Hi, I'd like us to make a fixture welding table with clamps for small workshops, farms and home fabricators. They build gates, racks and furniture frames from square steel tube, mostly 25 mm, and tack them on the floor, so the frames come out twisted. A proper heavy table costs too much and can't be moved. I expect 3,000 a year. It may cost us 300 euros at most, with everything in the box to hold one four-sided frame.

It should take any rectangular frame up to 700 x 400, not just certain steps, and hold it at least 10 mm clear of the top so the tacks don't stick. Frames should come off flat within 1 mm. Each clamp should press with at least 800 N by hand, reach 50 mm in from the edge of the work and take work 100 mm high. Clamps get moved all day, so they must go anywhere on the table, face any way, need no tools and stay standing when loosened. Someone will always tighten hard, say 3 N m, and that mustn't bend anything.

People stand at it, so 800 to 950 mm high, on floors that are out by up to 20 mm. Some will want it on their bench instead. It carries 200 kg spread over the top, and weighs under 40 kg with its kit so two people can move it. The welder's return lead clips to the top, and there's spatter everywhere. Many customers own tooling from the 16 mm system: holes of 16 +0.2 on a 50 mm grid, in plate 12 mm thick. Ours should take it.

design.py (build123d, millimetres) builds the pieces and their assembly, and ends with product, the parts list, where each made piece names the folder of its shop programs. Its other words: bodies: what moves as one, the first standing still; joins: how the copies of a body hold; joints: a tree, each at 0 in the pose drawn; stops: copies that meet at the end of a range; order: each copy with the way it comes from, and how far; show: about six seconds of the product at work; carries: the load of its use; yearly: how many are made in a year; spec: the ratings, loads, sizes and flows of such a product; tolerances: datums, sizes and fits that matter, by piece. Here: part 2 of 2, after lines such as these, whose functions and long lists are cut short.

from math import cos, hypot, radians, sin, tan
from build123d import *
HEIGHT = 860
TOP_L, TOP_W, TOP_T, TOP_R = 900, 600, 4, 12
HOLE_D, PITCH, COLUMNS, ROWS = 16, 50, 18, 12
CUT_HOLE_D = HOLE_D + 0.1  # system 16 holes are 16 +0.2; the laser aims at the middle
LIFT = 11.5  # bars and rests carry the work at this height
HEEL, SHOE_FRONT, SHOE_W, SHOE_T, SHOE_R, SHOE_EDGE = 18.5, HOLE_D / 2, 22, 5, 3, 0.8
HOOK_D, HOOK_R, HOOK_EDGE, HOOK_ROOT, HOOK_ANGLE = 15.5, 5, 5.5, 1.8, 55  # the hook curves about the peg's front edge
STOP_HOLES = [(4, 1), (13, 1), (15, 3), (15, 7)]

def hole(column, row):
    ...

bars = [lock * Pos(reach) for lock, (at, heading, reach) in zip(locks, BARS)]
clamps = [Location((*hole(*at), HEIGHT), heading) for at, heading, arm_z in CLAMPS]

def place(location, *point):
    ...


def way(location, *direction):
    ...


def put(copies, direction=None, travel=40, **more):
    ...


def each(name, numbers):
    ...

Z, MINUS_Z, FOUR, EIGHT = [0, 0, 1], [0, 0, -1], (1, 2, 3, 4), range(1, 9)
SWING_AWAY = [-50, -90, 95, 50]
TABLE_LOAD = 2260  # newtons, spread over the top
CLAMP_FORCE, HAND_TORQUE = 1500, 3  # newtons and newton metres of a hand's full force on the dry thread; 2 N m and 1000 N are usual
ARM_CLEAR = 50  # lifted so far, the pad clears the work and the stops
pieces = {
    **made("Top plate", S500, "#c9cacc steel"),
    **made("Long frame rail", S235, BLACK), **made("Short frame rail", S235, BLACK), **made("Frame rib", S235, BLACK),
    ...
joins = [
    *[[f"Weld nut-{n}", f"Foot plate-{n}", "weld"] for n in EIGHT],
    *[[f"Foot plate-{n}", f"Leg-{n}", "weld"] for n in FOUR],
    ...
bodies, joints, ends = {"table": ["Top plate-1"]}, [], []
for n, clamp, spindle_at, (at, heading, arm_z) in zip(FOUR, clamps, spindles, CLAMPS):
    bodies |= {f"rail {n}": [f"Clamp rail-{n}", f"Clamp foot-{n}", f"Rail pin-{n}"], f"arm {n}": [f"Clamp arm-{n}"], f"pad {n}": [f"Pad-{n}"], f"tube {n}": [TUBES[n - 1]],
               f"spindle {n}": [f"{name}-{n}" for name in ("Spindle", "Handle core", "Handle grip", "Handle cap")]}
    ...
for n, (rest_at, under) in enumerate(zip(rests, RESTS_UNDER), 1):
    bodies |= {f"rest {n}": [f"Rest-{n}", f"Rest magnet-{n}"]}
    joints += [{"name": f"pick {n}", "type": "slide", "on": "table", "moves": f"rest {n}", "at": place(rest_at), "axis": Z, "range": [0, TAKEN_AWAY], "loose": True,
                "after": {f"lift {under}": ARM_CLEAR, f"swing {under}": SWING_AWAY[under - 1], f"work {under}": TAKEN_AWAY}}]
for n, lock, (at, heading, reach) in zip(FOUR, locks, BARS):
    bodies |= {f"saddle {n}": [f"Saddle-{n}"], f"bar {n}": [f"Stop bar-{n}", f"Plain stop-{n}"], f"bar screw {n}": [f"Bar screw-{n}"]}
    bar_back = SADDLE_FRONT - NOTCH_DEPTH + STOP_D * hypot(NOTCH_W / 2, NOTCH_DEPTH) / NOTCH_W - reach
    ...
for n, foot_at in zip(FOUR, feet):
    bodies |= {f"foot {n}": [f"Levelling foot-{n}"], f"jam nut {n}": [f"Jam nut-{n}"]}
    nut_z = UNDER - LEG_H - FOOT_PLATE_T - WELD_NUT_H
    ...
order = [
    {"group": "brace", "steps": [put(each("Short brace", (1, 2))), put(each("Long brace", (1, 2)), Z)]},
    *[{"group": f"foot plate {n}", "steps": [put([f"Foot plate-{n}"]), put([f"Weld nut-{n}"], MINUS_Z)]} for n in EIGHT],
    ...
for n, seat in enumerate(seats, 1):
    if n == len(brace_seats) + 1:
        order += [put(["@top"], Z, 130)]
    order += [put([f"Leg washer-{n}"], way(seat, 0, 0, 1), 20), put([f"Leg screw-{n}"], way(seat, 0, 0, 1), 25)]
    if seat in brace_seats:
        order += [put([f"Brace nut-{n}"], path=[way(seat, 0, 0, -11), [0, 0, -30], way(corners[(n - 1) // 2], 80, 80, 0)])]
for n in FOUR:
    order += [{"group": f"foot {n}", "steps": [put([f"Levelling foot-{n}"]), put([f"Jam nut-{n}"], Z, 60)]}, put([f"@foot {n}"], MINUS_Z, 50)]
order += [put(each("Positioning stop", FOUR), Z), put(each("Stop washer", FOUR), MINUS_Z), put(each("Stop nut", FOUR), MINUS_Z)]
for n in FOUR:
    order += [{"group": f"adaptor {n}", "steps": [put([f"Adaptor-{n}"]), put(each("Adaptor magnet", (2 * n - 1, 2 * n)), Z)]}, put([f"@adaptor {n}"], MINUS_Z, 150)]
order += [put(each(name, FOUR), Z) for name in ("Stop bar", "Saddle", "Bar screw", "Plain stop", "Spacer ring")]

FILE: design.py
# A clamp is tipped in toe first, stood up, and pushed back until its peg drops; it comes out lifted by the peg's height and pushed forward.
for n, clamp in zip(FOUR, clamps):
    order += [{"group": f"post {n}", "steps": [put([f"Clamp foot-{n}"]), put([f"Clamp rail-{n}"], Z)]},
              put([f"@post {n}"], way(clamp, -cos(radians(HOOK_ANGLE)), 0, sin(radians(HOOK_ANGLE))), 40,
                  turn={"at": place(clamp, SHOE_FRONT), "axis": way(clamp, 0, 1, 0), "angle": HOOK_ANGLE})]
for n in EIGHT:
    order += [{"group": f"rest {n}", "steps": [put([f"Rest-{n}"]), put([f"Rest magnet-{n}"], MINUS_Z)]}, put([f"@rest {n}"], Z, 15)]
order += [put(each("Cross tube", (1, 2)), Z, 160), put(each("Side tube", (1, 2)), Z, 160)]
for n, clamp in zip(FOUR, clamps):
    order += [
        {"group": f"handle {n}", "steps": [put([f"Handle core-{n}"]), put([f"Handle grip-{n}"], Z, 90), put([f"Handle cap-{n}"], Z)]},
        {"group": f"head {n}", "steps": [put([f"Clamp arm-{n}"]), put([f"Spindle-{n}"], Z, 60), put([f"Pad-{n}"], MINUS_Z), put([f"@handle {n}"], Z)]},
        put([f"@head {n}"], Z, 130), put([f"Rail pin-{n}"], way(clamp, 0, 1, 0), 15),
    ]


def move(seconds, **values):
    return {"move": {f"{name} {n}": value[n - 1] if isinstance(value, list) else value for name, value in values.items() for n in FOUR}, "seconds": seconds}


product = {
    "name": "Fixture welding table with clamps",
    "yearly": 3000,
    "pieces": pieces,
    "bodies": bodies,
    "joins": joins,
    "joints": joints,
    "stops": ends,
    "order": order,
    "show": [move(0.7, screw=720, lock=360), move(0.5, lift=ARM_CLEAR, reach=-5), move(0.7, swing=SWING_AWAY), move(0.6, work=60),
             move(0.6, reach=40), move(0.6, reach=-5), move(0.6, work=0), move(0.7, swing=0, reach=0), move(0.5, lift=0), move(1, screw=0, lock=0)],
    "carries": [{"on": ["Top plate-1"], "newtons": TABLE_LOAD}],
    "tolerances": {"Top plate": {"features": [{"at": [*hole(*STOP_HOLES[0]), -TOP_T / 2], "size": [HOLE_D - CUT_HOLE_D, CUT_HOLE_D - HOLE_D]}]}},
    "spec": {
        "size": [TOP_L, TOP_W, None],
        "grams": 35000,
        "mates": [["Top plate-1", "weld table 16", [*hole(9, 6), HEIGHT], Z], ["Stop bar-1", "weld table 16", place(bars[0], 0, 0, LIFT), Z],
                  ["Plain stop-1", "weld bolt 16"], ["Adaptor-1", "M10"]],
        "work": [{"drive": "screw 1", "by": "hand", "out": "screw 1", "newtons": CLAMP_FORCE}],
        "loads": [{"on": "Pad-1", "newtons": CLAMP_FORCE, "way": Z}, {"joint": "screw 1", "newton_metres": HAND_TORQUE}],
    },
}
